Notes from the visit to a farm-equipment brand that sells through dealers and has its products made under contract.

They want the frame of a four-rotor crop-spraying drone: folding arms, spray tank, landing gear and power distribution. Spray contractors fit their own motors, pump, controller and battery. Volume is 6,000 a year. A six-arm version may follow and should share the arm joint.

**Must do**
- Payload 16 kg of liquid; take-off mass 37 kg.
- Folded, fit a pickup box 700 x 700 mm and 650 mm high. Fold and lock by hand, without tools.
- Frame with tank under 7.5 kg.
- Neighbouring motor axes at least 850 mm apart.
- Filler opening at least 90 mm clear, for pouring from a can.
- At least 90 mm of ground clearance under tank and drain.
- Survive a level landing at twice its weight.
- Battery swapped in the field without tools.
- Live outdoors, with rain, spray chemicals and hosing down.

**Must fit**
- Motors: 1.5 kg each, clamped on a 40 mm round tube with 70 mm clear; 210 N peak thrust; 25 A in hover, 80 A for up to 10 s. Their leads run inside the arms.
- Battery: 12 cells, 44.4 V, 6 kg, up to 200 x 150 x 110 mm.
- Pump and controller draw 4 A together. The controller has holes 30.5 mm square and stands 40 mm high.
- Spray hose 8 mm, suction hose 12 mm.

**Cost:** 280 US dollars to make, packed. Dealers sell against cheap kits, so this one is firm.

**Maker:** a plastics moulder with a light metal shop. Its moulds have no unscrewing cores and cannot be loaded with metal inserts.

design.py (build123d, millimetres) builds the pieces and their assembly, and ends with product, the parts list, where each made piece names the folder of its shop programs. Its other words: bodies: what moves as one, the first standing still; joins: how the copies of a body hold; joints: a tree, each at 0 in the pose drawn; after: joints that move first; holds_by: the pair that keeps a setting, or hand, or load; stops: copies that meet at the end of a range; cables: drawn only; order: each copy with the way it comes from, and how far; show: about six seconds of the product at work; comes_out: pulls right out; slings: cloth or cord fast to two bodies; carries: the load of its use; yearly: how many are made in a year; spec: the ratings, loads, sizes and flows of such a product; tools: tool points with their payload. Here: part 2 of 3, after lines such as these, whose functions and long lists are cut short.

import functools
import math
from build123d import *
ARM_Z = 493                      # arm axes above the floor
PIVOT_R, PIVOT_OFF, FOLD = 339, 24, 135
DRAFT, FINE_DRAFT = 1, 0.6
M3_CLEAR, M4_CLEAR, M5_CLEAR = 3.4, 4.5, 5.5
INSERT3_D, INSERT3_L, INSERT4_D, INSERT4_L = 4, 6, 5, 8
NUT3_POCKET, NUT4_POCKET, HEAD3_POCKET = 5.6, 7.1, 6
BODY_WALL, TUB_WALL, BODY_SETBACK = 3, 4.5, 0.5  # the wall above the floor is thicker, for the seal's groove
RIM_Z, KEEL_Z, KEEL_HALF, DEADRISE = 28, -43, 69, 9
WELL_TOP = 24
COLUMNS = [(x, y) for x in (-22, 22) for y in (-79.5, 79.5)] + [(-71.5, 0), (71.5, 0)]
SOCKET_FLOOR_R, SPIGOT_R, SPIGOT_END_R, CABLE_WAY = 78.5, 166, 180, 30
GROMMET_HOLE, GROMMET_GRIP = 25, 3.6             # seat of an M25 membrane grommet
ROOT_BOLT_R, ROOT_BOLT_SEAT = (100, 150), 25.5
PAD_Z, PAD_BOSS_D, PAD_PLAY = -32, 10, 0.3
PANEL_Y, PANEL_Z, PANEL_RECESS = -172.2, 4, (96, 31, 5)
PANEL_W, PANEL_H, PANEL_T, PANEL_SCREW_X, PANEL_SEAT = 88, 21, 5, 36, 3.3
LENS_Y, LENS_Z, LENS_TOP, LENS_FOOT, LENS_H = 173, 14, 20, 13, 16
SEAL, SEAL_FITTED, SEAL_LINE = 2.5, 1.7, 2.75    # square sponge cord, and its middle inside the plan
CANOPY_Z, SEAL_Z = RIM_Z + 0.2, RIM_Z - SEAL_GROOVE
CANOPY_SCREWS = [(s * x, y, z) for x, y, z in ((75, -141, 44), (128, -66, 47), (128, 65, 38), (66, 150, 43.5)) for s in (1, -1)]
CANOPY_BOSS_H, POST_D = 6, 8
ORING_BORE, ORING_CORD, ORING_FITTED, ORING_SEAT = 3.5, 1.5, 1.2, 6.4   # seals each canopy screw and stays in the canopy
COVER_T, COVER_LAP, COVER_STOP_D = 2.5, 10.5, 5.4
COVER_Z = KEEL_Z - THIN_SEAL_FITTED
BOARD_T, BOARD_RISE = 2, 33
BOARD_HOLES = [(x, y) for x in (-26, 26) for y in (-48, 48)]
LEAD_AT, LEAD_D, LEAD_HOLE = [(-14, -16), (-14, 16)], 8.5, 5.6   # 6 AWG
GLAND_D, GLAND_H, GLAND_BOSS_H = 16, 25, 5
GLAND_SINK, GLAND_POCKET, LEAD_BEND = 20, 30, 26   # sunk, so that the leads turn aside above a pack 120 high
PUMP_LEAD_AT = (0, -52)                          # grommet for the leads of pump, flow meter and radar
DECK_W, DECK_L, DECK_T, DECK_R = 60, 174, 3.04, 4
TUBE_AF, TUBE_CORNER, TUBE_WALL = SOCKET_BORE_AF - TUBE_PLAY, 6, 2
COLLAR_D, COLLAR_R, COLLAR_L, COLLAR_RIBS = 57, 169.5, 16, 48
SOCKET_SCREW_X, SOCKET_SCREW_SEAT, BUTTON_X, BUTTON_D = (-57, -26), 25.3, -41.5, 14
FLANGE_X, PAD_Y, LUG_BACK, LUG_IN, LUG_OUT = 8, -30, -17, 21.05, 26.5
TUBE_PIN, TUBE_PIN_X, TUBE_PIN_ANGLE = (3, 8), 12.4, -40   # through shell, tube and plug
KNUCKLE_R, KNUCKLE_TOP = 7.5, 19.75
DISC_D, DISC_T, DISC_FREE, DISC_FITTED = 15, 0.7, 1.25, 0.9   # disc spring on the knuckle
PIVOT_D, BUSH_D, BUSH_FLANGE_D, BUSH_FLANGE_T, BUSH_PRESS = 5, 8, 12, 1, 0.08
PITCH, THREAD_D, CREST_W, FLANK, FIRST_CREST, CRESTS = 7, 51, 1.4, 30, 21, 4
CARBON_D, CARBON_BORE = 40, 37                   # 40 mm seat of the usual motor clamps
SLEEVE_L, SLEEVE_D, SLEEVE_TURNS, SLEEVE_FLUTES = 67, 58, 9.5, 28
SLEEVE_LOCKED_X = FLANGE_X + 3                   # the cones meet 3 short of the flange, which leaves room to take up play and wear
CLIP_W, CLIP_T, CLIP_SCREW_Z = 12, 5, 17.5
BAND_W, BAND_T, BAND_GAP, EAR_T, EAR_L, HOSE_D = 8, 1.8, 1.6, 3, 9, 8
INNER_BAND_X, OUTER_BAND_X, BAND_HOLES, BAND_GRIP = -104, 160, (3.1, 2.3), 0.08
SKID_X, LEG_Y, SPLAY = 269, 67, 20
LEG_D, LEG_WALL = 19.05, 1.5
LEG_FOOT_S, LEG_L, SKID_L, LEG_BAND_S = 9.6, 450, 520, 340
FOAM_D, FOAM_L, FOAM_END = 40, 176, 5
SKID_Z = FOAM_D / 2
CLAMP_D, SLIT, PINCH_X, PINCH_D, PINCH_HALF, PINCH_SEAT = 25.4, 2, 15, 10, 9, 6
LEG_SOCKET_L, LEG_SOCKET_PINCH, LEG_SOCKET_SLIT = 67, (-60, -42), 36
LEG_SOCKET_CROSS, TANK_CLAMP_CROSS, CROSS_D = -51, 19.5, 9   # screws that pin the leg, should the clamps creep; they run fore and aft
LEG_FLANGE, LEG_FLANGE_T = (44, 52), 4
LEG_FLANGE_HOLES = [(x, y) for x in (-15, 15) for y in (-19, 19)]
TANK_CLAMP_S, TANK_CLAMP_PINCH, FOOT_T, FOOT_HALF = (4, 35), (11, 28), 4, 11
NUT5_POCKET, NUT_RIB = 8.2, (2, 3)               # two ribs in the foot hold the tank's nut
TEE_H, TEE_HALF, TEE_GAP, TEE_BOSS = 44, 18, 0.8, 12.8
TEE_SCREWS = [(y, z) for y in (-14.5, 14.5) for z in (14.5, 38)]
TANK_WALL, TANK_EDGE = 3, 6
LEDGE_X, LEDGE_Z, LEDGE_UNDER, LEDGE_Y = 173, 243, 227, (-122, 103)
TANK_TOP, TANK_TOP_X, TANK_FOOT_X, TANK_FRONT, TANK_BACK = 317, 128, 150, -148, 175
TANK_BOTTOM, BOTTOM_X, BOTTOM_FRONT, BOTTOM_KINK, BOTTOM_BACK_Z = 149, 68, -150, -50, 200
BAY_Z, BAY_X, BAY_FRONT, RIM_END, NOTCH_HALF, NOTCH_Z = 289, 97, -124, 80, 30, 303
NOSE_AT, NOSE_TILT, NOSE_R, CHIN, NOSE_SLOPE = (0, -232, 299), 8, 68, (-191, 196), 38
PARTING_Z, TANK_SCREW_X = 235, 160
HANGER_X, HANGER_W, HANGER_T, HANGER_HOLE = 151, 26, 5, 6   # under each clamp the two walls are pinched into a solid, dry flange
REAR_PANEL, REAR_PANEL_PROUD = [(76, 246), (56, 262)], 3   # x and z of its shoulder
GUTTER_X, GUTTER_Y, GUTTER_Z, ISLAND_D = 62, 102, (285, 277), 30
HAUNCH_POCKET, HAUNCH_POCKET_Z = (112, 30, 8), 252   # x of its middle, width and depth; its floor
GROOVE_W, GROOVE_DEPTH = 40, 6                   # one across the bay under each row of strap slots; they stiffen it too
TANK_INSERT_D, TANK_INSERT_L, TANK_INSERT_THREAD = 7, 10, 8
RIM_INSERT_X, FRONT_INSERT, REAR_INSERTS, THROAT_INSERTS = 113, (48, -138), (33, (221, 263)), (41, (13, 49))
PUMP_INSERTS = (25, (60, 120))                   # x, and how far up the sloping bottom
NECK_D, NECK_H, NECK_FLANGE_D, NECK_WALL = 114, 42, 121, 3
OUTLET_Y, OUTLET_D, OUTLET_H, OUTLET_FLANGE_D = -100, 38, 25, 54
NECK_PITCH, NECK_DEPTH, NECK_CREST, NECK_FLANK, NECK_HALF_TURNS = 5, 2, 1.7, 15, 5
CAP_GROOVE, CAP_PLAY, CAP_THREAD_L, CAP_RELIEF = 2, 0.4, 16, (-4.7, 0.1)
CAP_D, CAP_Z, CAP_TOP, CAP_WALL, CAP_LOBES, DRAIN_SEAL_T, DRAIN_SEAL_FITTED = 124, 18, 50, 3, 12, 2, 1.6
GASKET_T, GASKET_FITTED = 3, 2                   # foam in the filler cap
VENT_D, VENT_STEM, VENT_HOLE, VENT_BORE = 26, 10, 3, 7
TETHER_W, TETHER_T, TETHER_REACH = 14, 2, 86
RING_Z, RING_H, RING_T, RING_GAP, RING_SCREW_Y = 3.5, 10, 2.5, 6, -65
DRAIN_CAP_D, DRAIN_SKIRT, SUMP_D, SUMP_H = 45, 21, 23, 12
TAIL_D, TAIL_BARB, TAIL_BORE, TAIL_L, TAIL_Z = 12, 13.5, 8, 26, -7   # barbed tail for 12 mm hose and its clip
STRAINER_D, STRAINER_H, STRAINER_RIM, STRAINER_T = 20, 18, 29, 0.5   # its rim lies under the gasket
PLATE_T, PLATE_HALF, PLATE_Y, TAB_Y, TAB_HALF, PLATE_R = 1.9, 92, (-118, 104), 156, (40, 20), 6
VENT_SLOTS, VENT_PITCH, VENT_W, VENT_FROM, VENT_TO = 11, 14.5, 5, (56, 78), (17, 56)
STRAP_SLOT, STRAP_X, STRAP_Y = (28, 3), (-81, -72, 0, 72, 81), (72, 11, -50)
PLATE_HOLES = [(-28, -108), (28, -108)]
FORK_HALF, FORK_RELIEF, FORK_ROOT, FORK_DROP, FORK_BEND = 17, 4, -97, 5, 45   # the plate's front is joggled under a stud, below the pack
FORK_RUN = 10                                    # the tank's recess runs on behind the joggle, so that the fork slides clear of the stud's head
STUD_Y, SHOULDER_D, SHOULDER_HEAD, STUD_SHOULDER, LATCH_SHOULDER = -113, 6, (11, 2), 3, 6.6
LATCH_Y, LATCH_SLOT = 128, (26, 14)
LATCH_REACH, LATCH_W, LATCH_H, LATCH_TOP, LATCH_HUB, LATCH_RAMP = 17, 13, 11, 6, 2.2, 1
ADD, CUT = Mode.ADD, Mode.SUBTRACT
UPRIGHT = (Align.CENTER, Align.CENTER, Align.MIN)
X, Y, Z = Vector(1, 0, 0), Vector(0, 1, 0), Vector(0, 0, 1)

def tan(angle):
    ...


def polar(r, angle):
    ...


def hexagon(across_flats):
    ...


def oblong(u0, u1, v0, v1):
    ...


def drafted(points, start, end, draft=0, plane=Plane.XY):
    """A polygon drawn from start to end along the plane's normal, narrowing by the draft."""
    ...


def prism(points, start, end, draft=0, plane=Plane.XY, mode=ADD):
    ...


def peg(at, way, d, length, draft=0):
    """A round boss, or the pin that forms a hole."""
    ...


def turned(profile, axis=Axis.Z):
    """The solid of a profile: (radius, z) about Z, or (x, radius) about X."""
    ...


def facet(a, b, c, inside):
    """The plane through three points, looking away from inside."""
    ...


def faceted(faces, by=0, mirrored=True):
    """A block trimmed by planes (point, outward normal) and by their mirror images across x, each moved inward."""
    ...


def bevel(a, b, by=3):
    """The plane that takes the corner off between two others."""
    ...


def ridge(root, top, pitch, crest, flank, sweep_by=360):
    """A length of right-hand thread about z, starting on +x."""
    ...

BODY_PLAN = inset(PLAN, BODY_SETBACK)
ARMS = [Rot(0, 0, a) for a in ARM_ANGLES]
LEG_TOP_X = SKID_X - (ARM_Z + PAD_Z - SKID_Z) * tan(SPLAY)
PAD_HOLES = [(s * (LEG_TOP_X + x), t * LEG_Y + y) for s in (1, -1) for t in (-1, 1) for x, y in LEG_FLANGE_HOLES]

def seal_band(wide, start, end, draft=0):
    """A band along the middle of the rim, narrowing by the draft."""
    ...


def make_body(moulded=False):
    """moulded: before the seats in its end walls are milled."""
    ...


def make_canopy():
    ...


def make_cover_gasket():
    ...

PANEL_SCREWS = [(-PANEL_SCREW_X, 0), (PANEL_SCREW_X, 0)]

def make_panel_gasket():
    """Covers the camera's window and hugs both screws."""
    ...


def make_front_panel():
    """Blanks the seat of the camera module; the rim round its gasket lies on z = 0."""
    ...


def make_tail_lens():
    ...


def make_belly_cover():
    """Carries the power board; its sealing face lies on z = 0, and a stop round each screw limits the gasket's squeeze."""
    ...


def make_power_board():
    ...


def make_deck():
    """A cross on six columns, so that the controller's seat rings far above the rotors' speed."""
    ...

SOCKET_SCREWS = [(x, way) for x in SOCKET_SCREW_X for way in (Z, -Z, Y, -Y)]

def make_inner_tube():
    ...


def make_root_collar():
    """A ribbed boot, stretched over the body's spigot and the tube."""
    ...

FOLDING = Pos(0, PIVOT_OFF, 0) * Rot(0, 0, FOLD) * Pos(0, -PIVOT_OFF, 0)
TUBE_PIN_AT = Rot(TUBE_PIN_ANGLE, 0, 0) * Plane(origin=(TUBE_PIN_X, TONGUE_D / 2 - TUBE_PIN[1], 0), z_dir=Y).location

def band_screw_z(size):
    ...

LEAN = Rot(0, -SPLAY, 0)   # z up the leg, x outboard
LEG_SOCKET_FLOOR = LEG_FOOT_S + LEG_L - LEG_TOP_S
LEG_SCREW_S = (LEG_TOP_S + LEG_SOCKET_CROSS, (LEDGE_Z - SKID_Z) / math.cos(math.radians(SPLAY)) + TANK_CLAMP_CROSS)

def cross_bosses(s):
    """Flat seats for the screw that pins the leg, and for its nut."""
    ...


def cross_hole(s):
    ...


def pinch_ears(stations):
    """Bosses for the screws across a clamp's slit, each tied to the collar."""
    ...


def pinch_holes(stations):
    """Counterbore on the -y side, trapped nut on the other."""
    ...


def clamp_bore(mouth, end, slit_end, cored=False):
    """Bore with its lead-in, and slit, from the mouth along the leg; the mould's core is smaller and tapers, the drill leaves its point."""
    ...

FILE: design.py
def make_leg_socket(cored=False):
    """Its flange lies under z = 0. cored: before it is drilled."""
    w, l = LEG_FLANGE
    with BuildPart() as socket:
        add(LEAN * peg((0, 0, -LEG_SOCKET_L), Z, CLAMP_D, LEG_SOCKET_L + 10))
        for s in (1, -1):   # gussets fore and aft, and one inboard
            gusset = drafted([(0, 1), (s * (l / 2 - 2), 1), (s * (l / 2 - 2), -5), (s * CLAMP_D / 2.2, -34), (0, -34)], -3, 3, plane=Plane.YZ)
            add(LEAN * (gusset & drafted(oblong(-1.8, 1.8, -40, 5), 0, -s * l / 2, DRAFT, Plane.XZ)))
            prism([(2 - w / 2, -1), (2 - w / 2, -6), (3, -42), (3, -1)], 0, s * 1.5, 2, Plane.XZ)
            prism(oblong(-w / 2, w / 2, -LEG_FLANGE_T - 0.16, 1), 0, s * l / 2, FINE_DRAFT, Plane.XZ)
        split(bisect_by=Plane.XY, keep=Keep.BOTTOM)
        fillet(socket.edges().filter_by(Axis.Z, tolerance=1).filter_by(lambda edge: abs(edge.center().Y) > l / 2 - 1 and abs(edge.center().X) > w / 2 - 1), 6)
        add([*pinch_ears(LEG_SOCKET_PINCH), *cross_bosses(LEG_SOCKET_CROSS)])
        add(clamp_bore(-LEG_SOCKET_L, LEG_SOCKET_FLOOR, LEG_SOCKET_SLIT - LEG_SOCKET_L, cored), mode=CUT)
        add(LEAN * peg((0, 0, 4), -Z, 16, 3 - LEG_SOCKET_FLOOR, 2), mode=CUT)
        add(pinch_holes(LEG_SOCKET_PINCH), mode=CUT)
        if not cored:
            add([peg((x, y, 0), -Z, M4_CLEAR, LEG_FLANGE_T + 0.2) for x, y in LEG_FLANGE_HOLES], mode=CUT)
            add(cross_hole(LEG_SOCKET_CROSS), mode=CUT)
    return socket.part


TANK_CLAMP_X = SKID_X - (LEDGE_Z - SKID_Z) * tan(SPLAY)
FOOT_HOLE_X = TANK_SCREW_X - TANK_CLAMP_X
FOOT_TOE = FOOT_HOLE_X - 7


def foot_pocket():
    """Between the foot's two cheeks; it opens up the leg."""
    room = LEAN * drafted(oblong(-60, -CLAMP_D / 2 + 3, 2.6 - FOOT_HALF, FOOT_HALF - 2.6), 50, 0, DRAFT) & drafted(oblong(-99, 0, -20, 20), FOOT_T, 80)
    thick, high = NUT_RIB
    return room.cut(*[drafted(oblong(FOOT_TOE, 0, s * NUT5_POCKET / 2, s * (NUT5_POCKET / 2 + thick)), FOOT_T, FOOT_T + high, DRAFT) for s in (1, -1)])


def make_tank_clamp(cored=False):
    """Its foot stands on the tank's ledge, at z = 0. cored: before it is drilled."""
    low, high = TANK_CLAMP_S
    with BuildPart() as clamp:
        for s in (1, -1):
            prism([(FOOT_TOE, 0), (-12, 0), (-4, 4), (-13, 29), (-24, 26), (FOOT_TOE, 14)], 0, s * FOOT_HALF, plane=Plane.XZ)
        add(foot_pocket(), mode=CUT)
        add(LEAN * peg((0, 0, low), Z, CLAMP_D, high - low))
        add([*pinch_ears(TANK_CLAMP_PINCH), *cross_bosses(TANK_CLAMP_CROSS)])
        add(clamp_bore(high, low - 4, low - 4, cored), mode=CUT)
        add(pinch_holes(TANK_CLAMP_PINCH), mode=CUT)
        if not cored:
            add(peg((FOOT_HOLE_X, 0, 0), Z, M5_CLEAR, FOOT_T), mode=CUT)
            add(cross_hole(TANK_CLAMP_CROSS), mode=CUT)
    return clamp.part


def make_tee_half():
    """The skid runs along y, the leg up z; two halves leave a gap, so that their screws squeeze both tubes."""
    face, r = TEE_GAP / 2, CLAMP_D / 2
    with BuildPart() as tee:
        add([peg((0, 0, 0), Z, CLAMP_D - 0.4, TEE_H + 1), peg((0, -TEE_HALF - 1, 0), Y, CLAMP_D, 2 * TEE_HALF + 2)])
        prism(oblong(-TEE_HALF, TEE_HALF, -r - 1, TEE_H), 0, r + 1, DRAFT, Plane.YZ, Mode.INTERSECT)
        add([peg((0, y, z), X, PINCH_D - 0.6, PINCH_HALF, DRAFT) for y, z in TEE_SCREWS])
        add(peg((0, 0, 0), X, 9, TEE_BOSS, DRAFT))
        split(bisect_by=Plane.YZ.offset(face))
        add([peg((0, 0, 0), Z, LEG_D, TEE_H + 1), peg((0, -TEE_HALF - 1, 0), Y, LEG_D, 2 * TEE_HALF + 2)], mode=CUT)
        add([peg((0, y, z), X, M3_CLEAR, 15) for y, z in (*TEE_SCREWS, (0, 0))], mode=CUT)
        for y, z in TEE_SCREWS:
            pocket = peg((PINCH_SEAT, y, z), X, HEAD3_POCKET, 8, -DRAFT) if y < 0 else Pos(0, y, z) * drafted(hexagon(NUT3_POCKET + 0.2), PINCH_SEAT + 8, PINCH_SEAT, FINE_DRAFT, Plane.YZ)
            add(pocket, mode=CUT)
    return tee.part


def plain_tube(length):
    with BuildPart() as tube:
        with BuildSketch():
            Circle(LEG_D / 2)
            Circle(LEG_D / 2 - LEG_WALL, mode=CUT)
        extrude(amount=length)
    return tube.part


def make_leg():
    with BuildPart() as leg:
        add(plain_tube(LEG_L))
        add([peg((0, -LEG_D, s - LEG_FOOT_S), Y, M3_CLEAR, 2 * LEG_D) for s in LEG_SCREW_S], mode=CUT)
    return leg.part


def make_skid():
    with BuildPart() as skid:
        add(plain_tube(SKID_L))
        add([peg((-LEG_D, 0, SKID_L / 2 + y), X, M3_CLEAR, 2 * LEG_D) for y in (-LEG_Y, LEG_Y)], mode=CUT)
    return skid.part


def make_skid_sleeve():
    """Foam, closed at z = 0."""
    with BuildPart() as sleeve:
        Cylinder(FOAM_D / 2, FOAM_L, align=UPRIGHT)
        fillet(sleeve.edges().filter_by(GeomType.CIRCLE), 3)
        add(peg((0, 0, FOAM_END), Z, LEG_D - 1.5, FOAM_L), mode=CUT)
    return sleeve.part


# ---------------------------------------------------------------- tank
NOSE = Pos(*NOSE_AT) * Rot(NOSE_TILT, 0, 0)
CHEEK_TIP, CHEEK_ROOT = (NOSE_R - 2, -228, 287), (NOSE_R - 2, -160, 294)
LEDGE_CORNER = (LEDGE_X, LEDGE_Y[0], LEDGE_Z - 8)
HANGERS = [(s * TANK_SCREW_X, y) for s in (1, -1) for y in (-LEG_Y, LEG_Y)]
STUD_Z = BAY_Z - FORK_DROP - 0.3


def on_slope(foot, head, inserts):
    """Pairs of inserts in the lower face that runs from foot to head (y, z), each with the way that it looks."""
    foot, (x, stations) = Vector(0, *foot), inserts
    up = (Vector(0, *head) - foot).normalized()
    return [(foot + up * along + X * s * x, up.cross(X) * math.copysign(1, up.Y)) for along in stations for s in (1, -1)]


def back_y(z):
    """The rear panel leans in both ways from the parting."""
    return TANK_BACK + REAR_PANEL_PROUD - abs(z - PARTING_Z) * tan(2)


TANK_INSERTS = [Plane(origin=at, z_dir=way).location for at, way in (
    ((0, STUD_Y, STUD_Z), Z), ((0, LATCH_Y, BAY_Z), Z),
    *[((s * x, y, TANK_TOP), Z) for x, y in ((RIM_INSERT_X, -LEG_Y), (RIM_INSERT_X, LEG_Y), FRONT_INSERT) for s in (1, -1)],
    *[((s * REAR_INSERTS[0], back_y(z), z), (0, 1, math.copysign(tan(2), z - PARTING_Z))) for z in REAR_INSERTS[1] for s in (1, -1)],
    *on_slope((BOTTOM_FRONT, TANK_BOTTOM), CHIN, THROAT_INSERTS), *on_slope((BOTTOM_KINK, TANK_BOTTOM), (TANK_BACK, BOTTOM_BACK_Z), PUMP_INSERTS))]


def hollow(floor, walls, foot, mirrored=True):
    """A recess in the tank's core, bevelled at the foot of its walls."""
    return faceted([floor, *walls, *[bevel(floor, wall, foot) for wall in walls]], -TANK_EDGE, mirrored)


@functools.cache
def tank_core():
    """The tank's facets, one edge radius inside its skin."""
    heart, by, lean = (0, 0, 230), TANK_EDGE, tan(NOSE_TILT + 1)
    bilge = facet((LEDGE_X, 0, LEDGE_UNDER), (LEDGE_X, 1, LEDGE_UNDER), (BOTTOM_X, 0, TANK_BOTTOM), heart)
    jowl = facet(CHEEK_TIP, LEDGE_CORNER, (BOTTOM_X, BOTTOM_FRONT - 8, TANK_BOTTOM), heart)
    throat = facet((0, BOTTOM_FRONT, TANK_BOTTOM), (1, BOTTOM_FRONT, TANK_BOTTOM), (0, *CHIN), heart)
    flank = facet((TANK_TOP_X, 0, TANK_TOP), (TANK_TOP_X, 1, TANK_TOP), (TANK_FOOT_X, 0, LEDGE_Z), heart)
    brow = facet((82, TANK_FRONT, TANK_TOP), (TANK_TOP_X, -105, TANK_TOP), (TANK_FOOT_X, -120, LEDGE_Z), heart)
    back = [((0, TANK_BACK, PARTING_Z), (0, 1, s * tan(2))) for s in (1, -1)]
    hip = ((LEDGE_X, LEDGE_Y[1], LEDGE_Z), (1, 1, -tan(3)))
    front = ((0, TANK_FRONT, TANK_TOP), (0, -1, tan(15)))
    under = ((0, 0, LEDGE_UNDER), -Z)
    keel = facet((0, BOTTOM_KINK, TANK_BOTTOM), (1, BOTTOM_KINK, TANK_BOTTOM), (0, TANK_BACK, BOTTOM_BACK_Z), heart)
    belly = [((0, 0, LEDGE_Z), Z), ((LEDGE_X, 0, 0), X), bilge, jowl, throat, *back, hip, ((0, 0, TANK_BOTTOM), -Z), keel]
    (wide, low), (narrow, high) = REAR_PANEL
    panel = [*[((0, back_y(PARTING_Z), PARTING_Z), way) for _, way in back], ((0, TANK_BACK - 12, 0), -Y), keel, ((0, 0, BAY_Z - 5), Z)]
    shoulder = Vector(high - low, 0, wide - narrow).normalized()
    panels = [[*panel, *[((x, TANK_BACK, z), way + Y * 1.2) for x, z, way in edges]] for edges in ([(wide, low, X), (wide, low, shoulder)], [(narrow, high, X)])]
    haunch = ((TANK_FOOT_X, 105, LEDGE_Z), (1, 1, tan(20)))
    deck = [((0, 0, BAY_Z), Z), under, flank, brow, front, *back, haunch]
    plinth = [((0, 0, LEDGE_Z + 10), Z), ((0, 0, LEDGE_Z - 12), -Z), ((0, -110, 0), -Y), *back, *[bevel(((0, 0, LEDGE_Z), Z), wall, -1) for wall in (flank, haunch)]]
    rim_end = ((0, RIM_END, TANK_TOP), (0, 1, tan(20)))
    rim = [((0, 0, TANK_TOP), Z), ((0, 0, BAY_Z - 20), -Z), flank, brow, front, rim_end]
    cheek = facet(CHEEK_TIP, CHEEK_ROOT, (LEDGE_X, LEDGE_Y[0], LEDGE_Z - 4), heart)
    nose_top, nose_side = (NOSE_AT, (0, -tan(NOSE_TILT), 1)), ((NOSE_R, 0, 0), X)
    tip, lid = ((0, CHEEK_TIP[1], 0), -Y), (Vector(NOSE_AT) - Z * 2, nose_top[1])
    snout = [jowl, under, tip, lid, ((LEDGE_X, -112, LEDGE_Z), (0.8, 1, 1.5))]
    cheeks = [cheek, bilge, ((LEDGE_X, 0, 0), X), *snout]
    chin = Vector(0, -tan(NOSE_SLOPE), -1).normalized()
    # blends in the deeper creases
    blends = [[bevel(nose_side, cheek, -1), *snout],
              [bevel(nose_side, jowl, -1), ((0, *CHIN), chin), tip, cheek, lid, throat, ((0, -140, 0), Y), ((NOSE_R + 12, 0, 0), X)],
              [bevel(front, cheek, -1.5), bevel(brow, cheek, -0.5), ((0, 0, TANK_TOP - 12), Z), under, jowl, flank, ((0, -100, 0), Y), ((0, -170, 0), -Y)],
              [bevel(((0, 0, BAY_Z), Z), rim_end, -1), flank, ((0, 0, BAY_Z + 12), Z), ((0, 0, BAY_Z - 14), -Z), ((0, NOTCH_HALF + 20, 0), -Y)],
              [bevel(nose_top, front, -1), bevel(nose_side, front, -1.5), ((0, 0, TANK_TOP - 1), Z), ((0, 0, BAY_Z - 25), -Z), ((0, BAY_FRONT - 2, 0), Y), ((0, -200, 0), -Y)]]
    with BuildPart() as nose:
        with BuildSketch(Plane(NOSE).offset(-by)):
            Circle(NOSE_R - by)
            Rectangle(2 * (NOSE_R - by), 90, align=(Align.CENTER, Align.MIN))
        extrude(amount=-150)
        split(bisect_by=Plane(origin=Vector(0, *CHIN) - chin * by, z_dir=chin), keep=Keep.BOTTOM)
    with BuildPart() as core:
        add([faceted(block, by) for block in (belly, plinth, deck, rim, cheeks, *blends, *panels)])
        add(nose.part)
        # battery bay, side notches, side pockets and the grooves for the straps
        add(hollow(((0, 0, BAY_Z), -Z), [((BAY_X, 0, BAY_Z), (1, 0, -tan(4))), ((0, BAY_FRONT, BAY_Z), (0, -1, -lean)), ((BAY_X, BAY_FRONT + 11, BAY_Z), (1, -1, -lean - 0.02))], 1.5), mode=CUT)
        add(hollow(((0, 0, NOTCH_Z), -Z), [((0, s * NOTCH_HALF, TANK_TOP), (0, s, -tan(15))) for s in (1, -1)], 1.5), mode=CUT)
        for s in (1, -1):
            inner, ends = ((s * 127, 0, NOTCH_Z), (-s, 0, -tan(8))), [((0, t * (NOTCH_HALF - 7), NOTCH_Z), (0, t, -lean)) for t in (1, -1)]
            add(hollow(((0, 0, NOTCH_Z - 32), -Z), [inner, *ends, *[bevel(inner, end, 2) for end in ends]], 1.5, mirrored=False), mode=CUT)
        for y in STRAP_Y:
            sides = [((0, y + s * GROOVE_W / 2, BAY_Z), (0, s, -tan(52))) for s in (1, -1)]
            add(faceted([((0, 0, BAY_Z - GROOVE_DEPTH), -Z), *sides, ((BAY_X - 7, 0, BAY_Z), (1, 0, -tan(45))), ((0, 0, BAY_Z), Z)], -by), mode=CUT)
        # gutter to the rear, pockets in the haunches
        gutter = facet((0, GUTTER_Y, GUTTER_Z[0]), (1, GUTTER_Y, GUTTER_Z[0]), (0, TANK_BACK, GUTTER_Z[1]), (0, 0, 500))
        add(faceted([gutter, ((GUTTER_X, 0, BAY_Z), (1, 0, -tan(40))), ((0, GUTTER_Y, BAY_Z), (0, -1, -tan(45)))], -by), mode=CUT)
        x, wide, deep = HAUNCH_POCKET
        out, across = Vector(1, 1, 0).normalized(), Vector(1, -1, 0).normalized()
        sill = Vector(x, haunch[0][0] + haunch[0][1] - x - (HAUNCH_POCKET_Z - LEDGE_Z) * tan(20), HAUNCH_POCKET_Z)
        cheeks = [(sill + across * s * wide / 2, across * s - out * 0.8 - Z * tan(5)) for s in (1, -1)]
        inner = (sill - out * deep, -out - Z * tan(2))
        pocket = hollow((sill, -Z - out * 0.3), [inner, *cheeks], 1.5, mirrored=False)
        add([pocket, pocket.mirror(Plane.YZ)], mode=CUT)
    return core.part


FILLER_MOUTH = Plane(origin=(0, 0, NECK_H), x_dir=Y, z_dir=Z).location
OUTLET_MOUTH = Plane(origin=(0, 0, DRAIN_SEAL_FITTED), x_dir=Y, z_dir=-Z).location
DRAIN = Pos(0, OUTLET_Y, TANK_BOTTOM - OUTLET_H - DRAIN_SEAL_FITTED)
FILLER, OUTLET = NOSE * FILLER_MOUTH, DRAIN * OUTLET_MOUTH
FIRST_RIDGE_Z = 0.5 - CAP_THREAD_L


def softened(faces, radius, by, mirrored=True):
    """A faceted block with round edges, grown by so much."""
    return offset(faceted(faces, radius, mirrored), radius + by, kind=Kind.ARC, mode=Mode.PRIVATE)


def insert_dome(by=0):
    """The pocket of a tank insert, grown by so much."""
    r, straight = TANK_INSERT_D / 2 + by, TANK_INSERT_L - TANK_INSERT_D / 2
    with BuildPart() as dome:
        with BuildSketch(Plane.XZ):
            with BuildLine():
                Polyline((0, -straight - r), (0, 0), (r, 0), (r, -straight))
                RadiusArc((r, -straight), (0, -straight - r), r)
            make_face()
        revolve(axis=Axis.Z)
    return dome.part


def hanger_notch(y, by):
    """Presses the ledge's underside up against its top."""
    roof = Vector(HANGER_X, y, LEDGE_Z - HANGER_T)
    sides = [(roof + Y * s * HANGER_W / 2, (0, s, tan(10))) for s in (1, -1)]
    notch = softened([(roof, Z), (roof, (-1, 0, tan(10))), (roof + X * 40, X), (roof - Z * 50, -Z), *sides], 1, by, mirrored=False)
    # inside, what the pinch squeezes out lies in a bead on each side
    half = HANGER_W / 2 + by - 1
    return notch + drafted(oblong(HANGER_X + 1, LEDGE_X, y - half, y + half), roof.Z, roof.Z + by + 0.5, -25) if by else notch


def fork_recess(by):
    """Takes the battery plate's fork below the bay's floor."""
    walls = [((FORK_HALF + 6, 0, BAY_Z), (1, 0, -tan(35))), ((0, BAY_FRONT + 2, BAY_Z), (0, -1, -tan(25))), ((0, FORK_ROOT + FORK_RUN, BAY_Z), (0, 1, -tan(40)))]
    return softened([((0, 0, STUD_Z), -Z), *walls, ((0, 0, BAY_Z + 3), Z)], 2, by)


def latch_island(by):
    with BuildPart() as island:
        add(peg((0, LATCH_Y, BAY_Z - by), -Z, ISLAND_D - 2 * by * tan(45 / 2), 12, -45))
        fillet(island.edges().sort_by(Axis.Z)[-1], TANK_EDGE - by)
    return island.part


@functools.cache
def tank_form(by=0):
    """The tank's skin, or the room that lies a wall further in."""
    with BuildPart() as form:
        add(offset(tank_core(), TANK_EDGE - by, kind=Kind.ARC, mode=Mode.PRIVATE))
        # island for the latch, recess for the fork, notches under the hangers
        add(latch_island(by))
        add(fork_recess(by), mode=CUT)
        notches = [hanger_notch(y, by) for y in (-LEG_Y, LEG_Y)]
        add([*notches, *[notch.mirror(Plane.YZ) for notch in notches]], mode=CUT)
        # the wall closes round each insert's pocket
        add([place * insert_dome(by) for place in TANK_INSERTS], mode=CUT)
        if by:   # in the narrow front rim it runs on to both sides
            web = drafted([(-6, 0), (6, 0), (1, -5.6), (-1, -5.6)], -9, 9, plane=Plane.XZ)
            add([Pos(s * FRONT_INSERT[0], FRONT_INSERT[1], TANK_TOP) * Rot(-10, 0, 0) * web for s in (1, -1)], mode=CUT)
    return form.part


def neck_opening(d):
    """The hole in the tank that takes a neck's spigot."""
    return d - 2 * NECK_DEPTH


def make_tank():
    with BuildPart() as tank:
        add(tank_form())
        add(tank_form(TANK_WALL), mode=CUT)
        add([mouth * peg((0, 0, 1 - high), -Z, neck_opening(d), TANK_WALL + 2) for mouth, d, high in ((FILLER, NECK_D, NECK_H), (OUTLET, OUTLET_D, OUTLET_H))], mode=CUT)
        add([peg((x, y, LEDGE_Z), -Z, HANGER_HOLE, HANGER_T) for x, y in HANGERS], mode=CUT)
    return tank.part


def neck_bore(d, high, wide_to):
    """A neck's inside from its mouth down; it is narrowest where the two cores meet, and wider under a collar."""
    r, foot = d / 2 - NECK_DEPTH - NECK_WALL, high + TANK_WALL
    if not wide_to:
        return [(r, 0), (r - foot * tan(FINE_DRAFT), -foot)]
    return [(r, 0), (r - wide_to * tan(FINE_DRAFT), -wide_to), (r + 0.7, -wide_to - 3), (r + 1, -foot)]


def neck(d, high, flange, collar=0):
    """Thread, weld flange and the spigot that locates it in the tank; its mouth is z = 0. collar: the height of a band's seat."""
    root, spigot, shelf = d / 2 - NECK_DEPTH, neck_opening(d) / 2 - 0.2, NECK_WALL - high
    seat = [(root, shelf + collar + NECK_DEPTH), (d / 2, shelf + collar), (d / 2, shelf)] if collar else [(root, shelf)]
    with BuildPart() as part:
        add(turned([(root - 0.3, 0), (root, -0.3), *seat, (flange / 2, shelf - 0.6), (flange / 2, -high), (spigot, -high), (spigot, 0.5 - high - TANK_WALL),
                    (spigot - 0.5, -high - TANK_WALL), *reversed(neck_bore(d, high, collar and -shelf - collar))]))
        for k in range(NECK_HALF_TURNS):
            add(Pos(0, 0, FIRST_RIDGE_Z + k * NECK_PITCH / 2) * Rot(0, 0, 180 * k) * ridge(root - 0.5, d / 2, NECK_PITCH, NECK_CREST, NECK_FLANK, 180))
    return part.part

NECK_COLLAR = RING_Z + RING_H + 0.5 - NECK_WALL


def make_filler_neck():
    return neck(NECK_D, NECK_H, NECK_FLANGE_D, NECK_COLLAR)


def make_outlet_neck():
    return neck(OUTLET_D, OUTLET_H, OUTLET_FLANGE_D)


def cap_bore(d, skirt, seat):
    """A cap's profile as moulded, from its rim to its gasket's seat; z from the neck's mouth."""
    wide, narrow = d / 2 + CAP_PLAY + 0.1, d / 2 - NECK_DEPTH + CAP_PLAY
    return [(wide + (skirt - CAP_THREAD_L) * tan(DRAFT), -skirt), (wide, -CAP_THREAD_L),
            (narrow + (CAP_THREAD_L + seat) * tan(FINE_DRAFT), -CAP_THREAD_L), (narrow, seat)]


def cap_cuts(d):
    """The groove for the neck's ridge, which bears on its lower flank, and its relief."""
    slack = (CAP_GROOVE - NECK_CREST) / 2 + CAP_PLAY * tan(NECK_FLANK)
    turn = ridge(d / 2 - NECK_DEPTH, d / 2 + CAP_PLAY, NECK_PITCH, CAP_GROOVE, NECK_FLANK)
    groove = [Pos(0, 0, FIRST_RIDGE_Z + slack - 0.05 + k * NECK_PITCH) * turn for k in range(-1, NECK_HALF_TURNS // 2)]
    last = Pos(0, 0, FIRST_RIDGE_Z + slack - 0.05 + NECK_HALF_TURNS // 2 * NECK_PITCH) * ridge(d / 2 - NECK_DEPTH, d / 2 + CAP_PLAY, NECK_PITCH, CAP_GROOVE, NECK_FLANK, 200)
    return [*groove, last, peg((0, 0, CAP_RELIEF[0]), Z, d + 2 * CAP_PLAY + 0.2, CAP_RELIEF[1] - CAP_RELIEF[0])]


CAP_SEAT = NECK_H + GASKET_FITTED
CAP_CEILING = CAP_TOP - CAP_WALL
CAP_SEAL, DRAIN_SEAL = ((d - 2 * (NECK_DEPTH - CAP_PLAY) + grip, d - 2 * (NECK_DEPTH + NECK_WALL) - lap) for d, grip, lap in ((NECK_D, 1, 2), (OUTLET_D, 0.6, 1)))


def make_filler_cap(moulded=False):
    """In the nose's frame. moulded: before its thread is cut."""
    r, bore = CAP_D / 2, [(a, NECK_H + z) for a, z in cap_bore(NECK_D, NECK_H - CAP_Z, GASKET_FITTED)]
    with BuildPart() as cap:
        add(turned([(0, CAP_TOP), (r - 10, CAP_TOP), (r - 1.5, CAP_TOP - 5), (r - 0.8, CAP_Z), *bore, (CAP_SEAL[1] / 2 + 0.5, CAP_SEAT), (CAP_SEAL[1] / 2 - 0.5, CAP_CEILING), (0, CAP_CEILING)]))
        add([peg((*polar(r + 18.6, 360 * (k + 0.5) / CAP_LOBES), CAP_Z - 1), Z, 42, CAP_TOP - CAP_Z + 2, -0.8) for k in range(CAP_LOBES)], mode=CUT)
        with BuildSketch(Plane.XY.offset(CAP_TOP)) as fields:
            Circle(r - 16)
            Circle(VENT_D / 2 + 7, mode=CUT)
            with PolarLocations(r / 2, 3, start_angle=-90):
                Rectangle(r, TETHER_W + 3, mode=CUT)
            fillet(fields.vertices(), 2)
        extrude(amount=-0.9, mode=CUT)
        add(peg((0, 0, CAP_CEILING), Z, VENT_STEM, CAP_WALL), mode=CUT)
        for cut in () if moulded else cap_cuts(NECK_D):
            add(FILLER_MOUTH * cut, mode=CUT)
    return cap.part


def washer(outside, bore, thick):
    with BuildPart() as ring:
        with BuildSketch():
            Circle(outside / 2)
            Circle(bore / 2, mode=CUT)
        extrude(amount=thick)
    return ring.part


def make_cap_gasket():
    """Closed-cell foam, which a hand can squeeze by a third."""
    return washer(*CAP_SEAL, GASKET_T)


def make_outlet_gasket():
    return washer(*DRAIN_SEAL, DRAIN_SEAL_T)


VENT_EYE = TETHER_T + 0.4


def make_vent_button():
    """Snaps tightly through the cap, keeps the tether's eye and holds the vent valve; the cap's top is z = 0."""
    stem, eye, bore = VENT_STEM / 2 + 0.15, VENT_EYE, VENT_BORE / 2
    with BuildPart() as button:
        add(turned([(VENT_HOLE / 2, eye + 3), (VENT_D / 2 - 1, eye + 2.7), (VENT_D / 2, eye + 1.8), (VENT_D / 2, eye + 0.2), (VENT_STEM / 2 + 1.5, eye), (VENT_STEM / 2 + 1.5, 0), (stem, 0), (stem, -CAP_WALL),
                    (stem + 0.6, -CAP_WALL), (stem + 0.6, -CAP_WALL - 0.6), (stem - 0.6, -CAP_WALL - 3), (bore + 0.15, -CAP_WALL - 3), (bore, eye), (VENT_HOLE / 2, eye)]))
    return button.part


RING_SCREW_Z = RING_Z + RING_H / 2
TETHER_TAB = 4


def make_tether():
    """From the button over the cap's edge, round a slack loop to the neck ring's screw."""
    z = CAP_TOP + TETHER_T / 2 + 0.2
    loop = (z - RING_SCREW_Z) / 2
    bend = loop - TETHER_REACH
    with BuildPart() as strap:
        with BuildSketch(Plane.YZ):
            with Locations((bend, z - loop)):
                Circle(loop + TETHER_T / 2)
                Circle(loop - TETHER_T / 2, mode=CUT)
                Rectangle(2 * loop, 3 * loop, align=(Align.MIN, Align.CENTER), mode=CUT)
            Polygon(*oblong(bend, 0, z - TETHER_T / 2, z + TETHER_T / 2), align=None)
        extrude(amount=TETHER_W / 2, both=True)
        prism(oblong(-TETHER_W, TETHER_W, RING_SCREW_Y - 7, 0), 0, RING_SCREW_Z + 6, mode=CUT)
        with BuildSketch(Plane.YZ):
            with Locations((RING_SCREW_Y - 3, RING_SCREW_Z + 0.5)):
                SlotCenterToCenter(7, 8)
        extrude(amount=TETHER_TAB / 2, both=True)
        add(peg((0, 0, z - TETHER_T / 2), Z, VENT_D - 2, TETHER_T))
        add([peg((0, 0, z - TETHER_T), Z, VENT_STEM + 3.4, 2 * TETHER_T), peg((-TETHER_W, RING_SCREW_Y, RING_SCREW_Z), X, 3.1, 2 * TETHER_W)], mode=CUT)
    return strap.part


def make_neck_ring():
    """A slit band round the neck; its ears hold the tether."""
    with BuildPart() as ring:
        r, ease = NECK_D / 2, RING_H / 2 * tan(FINE_DRAFT)
        add(turned([(r + ease, RING_Z), (r, RING_SCREW_Z), (r + ease, RING_Z + RING_H), (r + RING_T - ease, RING_Z + RING_H), (r + RING_T, RING_SCREW_Z), (r + RING_T - ease, RING_Z)]))
        for end in (RING_Z, RING_Z + RING_H):
            for s in (1, -1):
                prism(oblong(s * RING_GAP / 2, s * (RING_GAP / 2 + EAR_T), RING_SCREW_Y - 5, -r - 0.5), RING_SCREW_Z, end, FINE_DRAFT)
            prism(oblong(-RING_GAP / 2 - 0.1, RING_GAP / 2 + 0.1, -r - 4, 0), end, RING_SCREW_Z, DRAFT, mode=CUT)
        add(peg((-10, RING_SCREW_Y, RING_SCREW_Z), X, M3_CLEAR, 20), mode=CUT)
    return ring.part


TAIL_END = DRAIN_CAP_D / 2 + TAIL_L


def hose_tail():
    """Along x: a seat for the clip, then three barbs."""
    r, barb = TAIL_D / 2, TAIL_BARB / 2
    barbs = [point for x in (TAIL_END - 15, TAIL_END - 10, TAIL_END - 5) for point in ((x, r), (x, barb), (x + 0.5, barb))]
    return turned([(SUMP_D / 2 - 3, 0), (SUMP_D / 2 - 3, r), *barbs, (TAIL_END, r - 0.5), (TAIL_END, 0)], Axis.X)


def tail_bore():
    return peg((0, TAIL_END, TAIL_Z), -Y, TAIL_BORE + 0.6, TAIL_END - SUMP_D / 2 + 2, FINE_DRAFT)


def make_outlet_cap(moulded=False):
    """Its gasket's seat is z = 0; the sump under the strainer drains aft through the tail. moulded: before its thread is cut."""
    r, sump, bottom = DRAIN_CAP_D / 2, SUMP_D / 2, -SUMP_H - CAP_WALL
    bore = [(a, DRAIN_SEAL_FITTED - z) for a, z in cap_bore(OUTLET_D, DRAIN_SKIRT - DRAIN_SEAL_FITTED, DRAIN_SEAL_FITTED)]
    with BuildPart() as cap:
        add(turned([(0, DRAIN_SKIRT), (r - 0.1, DRAIN_SKIRT), (r + 0.3, TAIL_Z), (r + 0.1, bottom + 1), (r - 0.9, bottom), (0, bottom)]))
        add([peg((*polar(r + 0.6, 15 * (k + 0.5)), DRAIN_SKIRT + 1), -Z, 2.6, DRAIN_SKIRT, FINE_DRAFT) for k in range(24)], mode=CUT)
        # cored from below round the sump, but for a web over the tail
        coring = turned([(sump + 2.3, bottom), (r - 2.3, bottom), (r - 2.6, -CAP_WALL), (sump + 2.6, -CAP_WALL)])
        add(coring - drafted(oblong(-TAIL_D / 2 - 0.1, TAIL_D / 2 + 0.1, 0, r), 0, TAIL_Z, FINE_DRAFT), mode=CUT)
        add(Pos(0, 0, TAIL_Z) * Rot(0, 0, 90) * hose_tail())
        add([turned([(0, DRAIN_SKIRT), *bore, (sump, 0), (sump - 0.3, -SUMP_H), (0, -SUMP_H)]), peg((0, 0, 0), -Z, STRAINER_RIM + 0.4, STRAINER_T), tail_bore()], mode=CUT)
        for cut in () if moulded else cap_cuts(OUTLET_D):
            add(OUTLET_MOUTH * cut, mode=CUT)
    return cap.part


def make_strainer():
    """A thimble of mesh that stands up into the outlet, with 1400 mm2 before the tail's 50."""
    r, rim, sheet = STRAINER_D / 2, STRAINER_RIM / 2, STRAINER_T
    with BuildPart() as mesh:
        add(turned([(r - sheet, 0), (rim, 0), (rim, sheet), (r, sheet), (r, STRAINER_H), (0, STRAINER_H), (0, STRAINER_H - sheet), (r - sheet, STRAINER_H - sheet)]))
        add([Rot(0, 0, 45 * k) * drafted(oblong(-rim, rim, -2.5, 2.5), 2, STRAINER_H - 2) for k in range(4)], mode=CUT)
    return mesh.part


FORK_SLOT, FORK_BEND_R = SHOULDER_D + 0.6, 1.5 * PLATE_T   # to the middle of the sheet
FORK_SLOPE = (FORK_DROP - 2 * FORK_BEND_R * (1 - math.cos(math.radians(FORK_BEND)))) / math.sin(math.radians(FORK_BEND))


def plate_corners(longer=0):
    """The outline's corners with their radii; longer: what the fork's joggle takes up of the flat."""
    (front, rear), slot, relief = PLATE_Y, FORK_SLOT / 2, FORK_RELIEF / 2
    fork = [(slot, STUD_Y + slot - longer, slot - 0.1), (slot, front - longer, 2), (FORK_HALF, front - longer, 2),
            (FORK_HALF, FORK_ROOT + relief, relief - 0.1), (FORK_HALF + FORK_RELIEF, FORK_ROOT + relief, relief - 0.1), (FORK_HALF + FORK_RELIEF, front, 2)]
    half = [*fork, *[(x, y, PLATE_R) for x, y in ((PLATE_HALF, front), (PLATE_HALF, rear), (TAB_HALF[0], rear), (TAB_HALF[1], TAB_Y))]]
    return [*half, *[(-x, y, r) for x, y, r in reversed(half)]]


def plate_slots():
    """Each slot as its two centres and its width."""
    slots = [((s * VENT_FROM[0], VENT_FROM[1] - k * VENT_PITCH), (s * VENT_TO[0], VENT_TO[1] - k * VENT_PITCH), VENT_W) for s in (1, -1) for k in range(VENT_SLOTS)]
    half = (STRAP_SLOT[0] - STRAP_SLOT[1]) / 2
    slots += [((x, y - half), (x, y + half), STRAP_SLOT[1]) for x in STRAP_X for y in STRAP_Y]
    return [*slots, ((0, LATCH_Y + 0.3), (0, LATCH_Y + LATCH_SLOT[0] - LATCH_SLOT[1]), LATCH_SLOT[1])]


def make_battery_plate():
    """Slides forward under the stud and drops over the latch, with the pack strapped to it."""
    corners = plate_corners()
    with BuildPart() as plate:
        with BuildSketch() as blank:
            Polygon(*[(x, y) for x, y, _ in corners], align=None)
            for x, y, r in corners:
                fillet(blank.vertices().sort_by_distance((x, y, 0))[0], r)
            for a, b, width in plate_slots():
                SlotCenterPoint(((a[0] + b[0]) / 2, (a[1] + b[1]) / 2), b, width, mode=CUT)
            with Locations(*PLATE_HOLES):
                Circle(M4_CLEAR / 2, mode=CUT)
        extrude(amount=FORK_DROP + PLATE_T, both=True)
        with BuildPart(mode=Mode.INTERSECT):
            prism(oblong(-PLATE_HALF, PLATE_HALF, PLATE_Y[0], TAB_Y), 0, PLATE_T)
            prism(oblong(-FORK_HALF - 1, FORK_HALF + 1, PLATE_Y[0], FORK_ROOT), 0, PLATE_T, mode=CUT)
            with BuildSketch(Plane.YZ):
                with BuildLine():
                    down = JernArc((FORK_ROOT, PLATE_T / 2), (-1, 0), FORK_BEND_R, FORK_BEND)
                    slope = Line(down @ 1, down @ 1 + (down % 1) * FORK_SLOPE)
                    level = JernArc(slope @ 1, slope % 1, FORK_BEND_R, -FORK_BEND)
                    Line(level @ 1, (PLATE_Y[0], PLATE_T / 2 - FORK_DROP))
                trace(line_width=PLATE_T)
            extrude(amount=FORK_HALF + 0.5, both=True)
    return plate.part


def make_plate_latch():
    """A thumb turn: across the plate's slot its ramped finger holds the tab down, along it the tab is free. Its hub stands on the tank."""
    r, ramp = LATCH_W / 2, 2.5
    with BuildPart() as latch:
        with BuildSketch(Plane.XY.offset(LATCH_HUB)):
            SlotCenterPoint(((LATCH_REACH - r) / 2, 0), (0, 0), LATCH_W)
        extrude(amount=LATCH_TOP - LATCH_HUB, taper=2)
        for s in (1, -1):
            prism([(s * (r - ramp), LATCH_HUB), (s * (r + ramp), LATCH_HUB), (s * (r + ramp), LATCH_HUB + 2 * LATCH_RAMP)], r - 1, LATCH_REACH, plane=Plane.YZ, mode=CUT)
        add(peg((0, 0, LATCH_HUB), -Z, LATCH_W, LATCH_HUB, 3))
        prism(oblong(r, LATCH_REACH - 1, -1.5, 1.5), LATCH_TOP, LATCH_H, 2)
        add(peg((0, 0, 0), Z, SHOULDER_D + 0.25, LATCH_TOP), mode=CUT)
    return latch.part


# ---------------------------------------------------------------- bought parts
def screw(d, length, head, high, crown):
    """The head bears on z = 0; crown is its top's diameter."""
    with BuildPart() as part:
        shoulder = [(head / 2, high * 0.15), (head * 0.44, high * 0.45), (head * 0.33, high * 0.8)] if crown < 0.8 * head else [(head / 2, high * 0.9)]
        add(turned([(0, -length), (d * 0.38, -length), (d / 2, d * 0.12 - length), (d / 2, 0), (head / 2, 0), *shoulder, (crown / 2, high), (0, high)]))
        prism(hexagon(d * 0.6), high, high * 0.4, mode=CUT)
    return part.part


def cap_screw(d, length):   # ISO 4762
    head = {3: 5.5, 4: 7, 5: 8.5}[d]
    return screw(d, length, head, d, head * 0.9)


def button_screw(d, length):   # ISO 7380
    return screw(d, length, 1.9 * d, 0.55 * d, 0.76 * d)


def lock_nut(d):   # ISO 10511
    across, metal, high = {3: (5.5, 2.4, 4), 4: (7, 3.2, 5), 5: (8, 4.7, 6.2)}[d]
    with BuildPart() as nut:
        prism(hexagon(across), 0, metal)
        add(peg((0, 0, metal), Z, across * 0.94, high - metal, 14))
        add(peg((0, 0, 0), Z, d, high), mode=CUT)
    return nut.part


def insert(d, length):
    with BuildPart() as part:
        add(turned([(d / 2, 0), (d / 2 + 0.5, 0), (d / 2 + 0.5, -length), (d / 2, -length)]))
    return part.part


def make_tank_insert():
    """Closed at its end, so that no screw reaches the tank's wall."""
    with BuildPart() as nut:
        add(insert_dome())
        add(peg((0, 0, 0), -Z, 4, TANK_INSERT_THREAD), mode=CUT)
    return nut.part


SHOULDER_THREAD = 6.5


def shoulder_screw(shoulder):
    """M4 with a low head; the shoulder seats on z = 0."""
    (head, high), r = SHOULDER_HEAD, SHOULDER_D / 2
    top = shoulder + high
    with BuildPart() as part:
        add(turned([(0, -SHOULDER_THREAD), (1.5, -SHOULDER_THREAD), (2, 0.5 - SHOULDER_THREAD), (2, 0), (r, 0), (r, shoulder), (head / 2, shoulder), (head / 2, top - 0.4), (head / 2 - 0.4, top), (0, top)]))
        prism(hexagon(3), top, top - 2.5, mode=CUT)
    return part.part


def make_pivot_disc_spring():
    """As fitted: its rim lies on z = 0, and its eye bears on the bush."""
    eye, rise = PIVOT_D / 2 + 0.1, DISC_FITTED - DISC_T
    with BuildPart() as spring:
        add(turned([(eye, rise), (DISC_D / 2, 0), (DISC_D / 2, DISC_T), (eye, DISC_FITTED)]))
    return spring.part


def make_tube_pin():
    """A coiled spring pin, nearly closed to its hole."""
    r, length = TUBE_PIN[0] / 2 + 0.045, TUBE_PIN[1]
    with BuildPart() as pin:
        add(turned([(r - 0.55, 0), (r - 0.2, 0), (r, 0.7), (r, length - 0.7), (r - 0.2, length), (r - 0.55, length)]))
    return pin.part


def make_canopy_gasket():
    """The cord as it lies in the groove, its ends butted and bonded."""
    with BuildPart() as cord:
        add(seal_band(SEAL - 0.1, 0, SEAL))
    return cord.part


def make_vent_valve():
    """A duckbill: air goes in, liquid stays in. Its flange lies under z = 0."""
    r = VENT_BORE / 2 + 0.25
    with BuildPart() as valve:
        add(turned([(1.7, 0), (r, 0), (r, -1.5), (2.6, -1.5), (2.6, -9), (0, -9), (0, -4), (1.7, -4)]))
        for s in (1, -1):
            prism([(s * 2.7, -4), (s * 0.4, -9), (s * 2.7, -9)], -3, 3, plane=Plane.XZ, mode=CUT)
    return valve.part


def make_grommet():
    """Its membrane keeps water out of the body, and is pierced for the leads of a motor or the pump. The wall lies under z = 0."""
    r, lip, back = GROMMET_HOLE / 2 + 0.2, GROMMET_HOLE / 2 + 2, -GROMMET_GRIP
    with BuildPart() as grommet:
        add(turned([(0, 2), (lip, 2), (lip, 0), (r, 0), (r, back), (r + 1, back), (r + 1, back - 0.5), (r - 0.7, back - 2.5), (r - 2.5, back - 2.5), (r - 2.5, 1), (0, 1)]))
    return grommet.part


def make_canopy_ring():
    with BuildPart() as ring:
        Torus((ORING_BORE + ORING_CORD) / 2, ORING_CORD / 2)
    return ring.part


def make_gland():   # M16 x 1.5
    r = GLAND_D / 2
    with BuildPart() as gland:
        add(turned([(0, -8), (r, -8), (r, 0), (7.6, 0), (7.6, 5.5), (10.6, 5.5), (10.6, 19), (10.05, 20.1), (7.6, GLAND_H), (0, GLAND_H)]))
        prism(hexagon(19), 0, 3.5)
        add(peg((0, 0, -8), Z, LEAD_D, GLAND_H + 8), mode=CUT)
    return gland.part


PLUG_L, PLUG_POLES, PLUG_W = 42, 18, 18


def make_battery_plug():
    """Keyed by its flat side; the leads enter at z = 0."""
    with BuildPart() as plug:
        with BuildSketch():
            SlotCenterToCenter(PLUG_POLES, PLUG_W, rotation=90)
            Polygon(*oblong(0, PLUG_W / 2 + 2, -6, 6), align=None)
        extrude(amount=-PLUG_L)
        add([peg((0, s * PLUG_POLES / 2, -PLUG_L), Z, 13, 18) for s in (1, -1)], mode=CUT)
    return plug.part


# ---------------------------------------------------------------- where the copies stand
def facing(at, way, across=None):
    """A part's z along way."""
    return Plane(origin=at, z_dir=way, x_dir=across).location


HULL = Pos(0, 0, ARM_Z)
HINGES = [HULL * arm * Pos(PIVOT_R, 0, 0) for arm in ARMS]
PIVOTS = [hinge * Pos(0, PIVOT_OFF, 0) for hinge in HINGES]
FOLDED = [hinge * FOLDING for hinge in HINGES]
SLEEVE_X = SLEEVE_LOCKED_X + SLEEVE_TURNS * PITCH
SIDES = [Rot(0, 0, 0), Rot(0, 0, 180)]
CORNERS = [side * Pos(0, y, 0) for side in SIDES for y in (-LEG_Y, LEG_Y)]
LEGS = [corner * Pos(SKID_X, 0, SKID_Z) * LEAN for corner in CORNERS]
LEG_SOCKETS = [corner * Pos(LEG_TOP_X, 0, ARM_Z + PAD_Z) for corner in CORNERS]
TANK_CLAMPS = [corner * Pos(TANK_CLAMP_X, 0, LEDGE_Z) for corner in CORNERS]
TEES = [leg * side for leg in LEGS for side in SIDES]
PINCHES = [place * LEAN * Pos(PINCH_X, 0, s) for places, stations in ((LEG_SOCKETS, LEG_SOCKET_PINCH), (TANK_CLAMPS, TANK_CLAMP_PINCH)) for place in places for s in stations]
BANDS = [(hinge * Pos(INNER_BAND_X, 0, 0), TUBE_AF) for hinge in HINGES] + [(arm * Pos(OUTER_BAND_X, 0, 0), CARBON_D) for arm in FOLDED]
BANDS += [(LEGS[k] * Plane(origin=(0, 0, LEG_BAND_S), x_dir=Z, z_dir=Y * s).location, LEG_D) for k, s in ((0, -1), (3, 1))]
COVER = HULL * Pos(0, 0, COVER_Z)
PANEL = HULL * facing((0, PANEL_Y, PANEL_Z), -Y, X)
PANEL_NUT_Y = BODY_PLAN[0][1] + TUB_WALL + (RIM_Z - PANEL_Z + 2.8) * tan(DRAFT)
LATCH = Pos(0, LATCH_Y, BAY_Z)
PLUG = Pos(-112, 14, 368)
DOWN = Rot(180, 0, 0)
TANK_WASHER = (15, 5.3, 1.2)

AT = {
    "Body": [HULL], "Canopy": [HULL], "Canopy gasket": [HULL * Pos(0, 0, SEAL_Z)],
    "Canopy screw": [HULL * Pos(*p) for p in CANOPY_SCREWS], "Canopy ring": [HULL * Pos(x, y, z - CANOPY_BOSS_H + ORING_FITTED / 2) for x, y, z in CANOPY_SCREWS],
    "Front panel": [PANEL], "Panel gasket": [PANEL], "Panel screw": [PANEL * Pos(x, y, PANEL_SEAT) for x, y in PANEL_SCREWS],
    "Panel nut": [HULL * facing((s * PANEL_SCREW_X, PANEL_NUT_Y, PANEL_Z), Y, X) for s in (-1, 1)],
    "Tail lens": [HULL * facing((0, LENS_Y, 0), Y, -X)],
    "Upper insert": [HULL * Pos(x, y, z - CANOPY_BOSS_H) for x, y, z in CANOPY_SCREWS] + [HULL * Pos(x, y, WELL_TOP) for x, y in COLUMNS],
    "Lower insert": [HULL * Pos(x, y, KEEL_Z) * DOWN for x, y in COLUMNS],
    "Pad insert": [HULL * Pos(x, y, PAD_Z) * DOWN for x, y in PAD_HOLES],
    "Deck": [HULL * Pos(0, 0, WELL_TOP)], "Deck screw": [HULL * Pos(x, y, WELL_TOP + DECK_T) for x, y in COLUMNS],
    "Belly cover": [COVER], "Cover gasket": [COVER], "Cover screw": [COVER * Pos(x, y, -COVER_T) * DOWN for x, y in COLUMNS],
    "Board insert": [COVER * Pos(x, y, BOARD_RISE) for x, y in BOARD_HOLES], "Power board": [COVER * Pos(0, 0, BOARD_RISE)],
    "Board screw": [COVER * Pos(x, y, BOARD_RISE + BOARD_T) for x, y in BOARD_HOLES],
    "Gland": [COVER * Pos(x, y, GLAND_SINK - COVER_T) * DOWN for x, y in LEAD_AT], "Battery plug": [PLUG],
    "Pump grommet": [COVER * Pos(*PUMP_LEAD_AT, -COVER_T) * DOWN],
    "Arm grommet": [HULL * arm * facing((SOCKET_FLOOR_R - GROMMET_GRIP, 0, 0), -X) for arm in ARMS],
    "Inner tube": HINGES, "Root collar": [HULL * arm * Pos(COLLAR_R, 0, 0) for arm in ARMS],
    "Root washer": [HULL * arm * Pos(r, 0, ROOT_BOLT_SEAT) for arm in ARMS for r in ROOT_BOLT_R],
    "Root bolt": [HULL * arm * Pos(r, 0, ROOT_BOLT_SEAT + 1.5) for arm in ARMS for r in ROOT_BOLT_R],
    "Root nut": [HULL * arm * Pos(r, 0, -ROOT_BOLT_SEAT) * DOWN for arm in ARMS for r in ROOT_BOLT_R],
    "Fixed hinge": HINGES, "Hinge screw": [hinge * facing(X * x + way * SOCKET_SCREW_SEAT, way) for hinge in HINGES for x, way in SOCKET_SCREWS],
    "Parking clip": [hinge * Pos(0, PAD_Y, 0) for hinge in HINGES],
    "Clip insert": [hinge * facing((0, PAD_Y + 0.1, s * CLIP_SCREW_Z), -Y) for hinge in HINGES for s in (1, -1)],
    "Clip screw": [hinge * facing((0, PAD_Y - CLIP_T, s * CLIP_SCREW_Z), -Y) for hinge in HINGES for s in (1, -1)],
    "Pivot bush": [pivot * facing((0, 0, s * LUG_OUT), Z * s) for pivot in PIVOTS for s in (1, -1)],
    "Pivot screw": [pivot * Pos(0, 0, LUG_OUT + BUSH_FLANGE_T) for pivot in PIVOTS],
    "Pivot nut": [pivot * Pos(0, 0, -LUG_OUT - BUSH_FLANGE_T) * DOWN for pivot in PIVOTS],
    "Pivot disc spring": [pivot * Pos(0, 0, KNUCKLE_TOP) for pivot in PIVOTS], "Tube pin": [arm * TUBE_PIN_AT for arm in FOLDED],
    "Moving hinge": FOLDED, "Carbon tube": FOLDED, "Lock sleeve": [arm * Pos(SLEEVE_X, 0, 0) * Rot(360 * SLEEVE_TURNS, 0, 0) for arm in FOLDED],
    "Inner hose clip": [place for place, _ in BANDS[:4]], "Outer hose clip": [place for place, _ in BANDS[4:8]], "Leg hose clip": [place for place, _ in BANDS[8:]],
    "Band screw": [place * facing((0, -BAND_GAP / 2 - EAR_T, band_screw_z(size)), -Y) for place, size in BANDS],
    "Leg socket": LEG_SOCKETS, "Socket screw": [place * Pos(x, y, -LEG_FLANGE_T) * DOWN for place in LEG_SOCKETS for x, y in LEG_FLANGE_HOLES],
    "Leg": [leg * Pos(0, 0, LEG_FOOT_S) for leg in LEGS], "Tank clamp": TANK_CLAMPS,
    "Pinch screw": [place * facing((0, -PINCH_SEAT, 0), -Y) for place in PINCHES], "Pinch nut": [place * facing((0, PINCH_SEAT, 0), Y, X) for place in PINCHES],
    "Leg screw": [leg * facing((0, -TEE_BOSS, s), -Y) for s in LEG_SCREW_S for leg in LEGS],
    "Leg nut": [leg * facing((0, TEE_BOSS, s), Y) for s in LEG_SCREW_S for leg in LEGS],
    "Tee half": TEES,
    "Tee screw": [tee * facing((PINCH_SEAT, y, z), X) for tee in TEES for y, z in TEE_SCREWS if y < 0],
    "Tee nut": [tee * facing((PINCH_SEAT, y, z), X, Y) for tee in TEES for y, z in TEE_SCREWS if y > 0],
    "Skid screw": [leg * facing((TEE_BOSS, 0, 0), X) for leg in LEGS], "Skid nut": [leg * facing((-TEE_BOSS, 0, 0), -X) for leg in LEGS],
    "Skid": [side * Pos(SKID_X, 0, SKID_Z) * LEAN * facing((0, -SKID_L / 2, 0), Y, X) for side in SIDES],
    "Skid sleeve": [side * facing((SKID_X, s * (SKID_L / 2 + FOAM_END), SKID_Z), -Y * s) for side in SIDES for s in (-1, 1)],
    "Tank": [Pos(0, 0, 0)], "Tank insert": TANK_INSERTS, "Filler neck": [FILLER], "Outlet neck": [OUTLET],
    "Tank nut": [place * Pos(FOOT_HOLE_X, 0, FOOT_T) for place in TANK_CLAMPS], "Tank washer": [place * Pos(FOOT_HOLE_X, 0, -HANGER_T) * DOWN for place in TANK_CLAMPS],
    "Tank screw": [place * Pos(FOOT_HOLE_X, 0, -HANGER_T - TANK_WASHER[2]) * DOWN for place in TANK_CLAMPS],
    "Filler cap": [NOSE], "Cap gasket": [NOSE * Pos(0, 0, CAP_SEAT - GASKET_T)], "Tether": [NOSE], "Neck ring": [NOSE],
    "Vent button": [NOSE * Pos(0, 0, CAP_TOP)], "Vent valve": [NOSE * Pos(0, 0, CAP_TOP + VENT_EYE)],
    "Ring screw": [NOSE * facing((RING_GAP / 2 + EAR_T, RING_SCREW_Y, RING_SCREW_Z), X)],
    "Ring nut": [NOSE * facing((-RING_GAP / 2 - EAR_T, RING_SCREW_Y, RING_SCREW_Z), -X, Z)],
    "Outlet cap": [DRAIN], "Outlet gasket": [DRAIN], "Strainer": [DRAIN * Pos(0, 0, -STRAINER_T)],
    "Battery plate": [Pos(0, 0, BAY_Z)], "Plate screw": [Pos(0, STUD_Y, STUD_Z)],
    "Plate latch": [LATCH], "Latch wave washer": [LATCH * Pos(0, 0, LATCH_TOP + 0.05)], "Latch screw": [LATCH],
}

if __name__ == "__main__":
    body = make_body()
    canopy = make_canopy()
    canopy_gasket = make_canopy_gasket()
    canopy_screw = button_screw(3, 12)
    canopy_ring = make_canopy_ring()
    front_panel = make_front_panel()
    panel_gasket = make_panel_gasket()
    panel_screw = button_screw(3, 12)
    panel_nut = lock_nut(3)
    tail_lens = make_tail_lens()
    upper_insert = insert(3, INSERT3_L)
    lower_insert = insert(3, INSERT3_L)
    pad_insert = insert(4, INSERT4_L)
    deck = make_deck()
    deck_screw = button_screw(3, 8)
    belly_cover = make_belly_cover()
    cover_gasket = make_cover_gasket()
    cover_screw = button_screw(3, 8)
    board_insert = insert(3, INSERT3_L)
    power_board = make_power_board()
    board_screw = button_screw(3, 8)
    gland = make_gland()
    battery_plug = make_battery_plug()
    arm_grommet = make_grommet()
    pump_grommet = make_grommet()
    inner_tube = make_inner_tube()
    root_collar = make_root_collar()

    root_washer = washer(9, 4.3, 1.5)
    root_bolt = cap_screw(4, 60)
    root_nut = lock_nut(4)
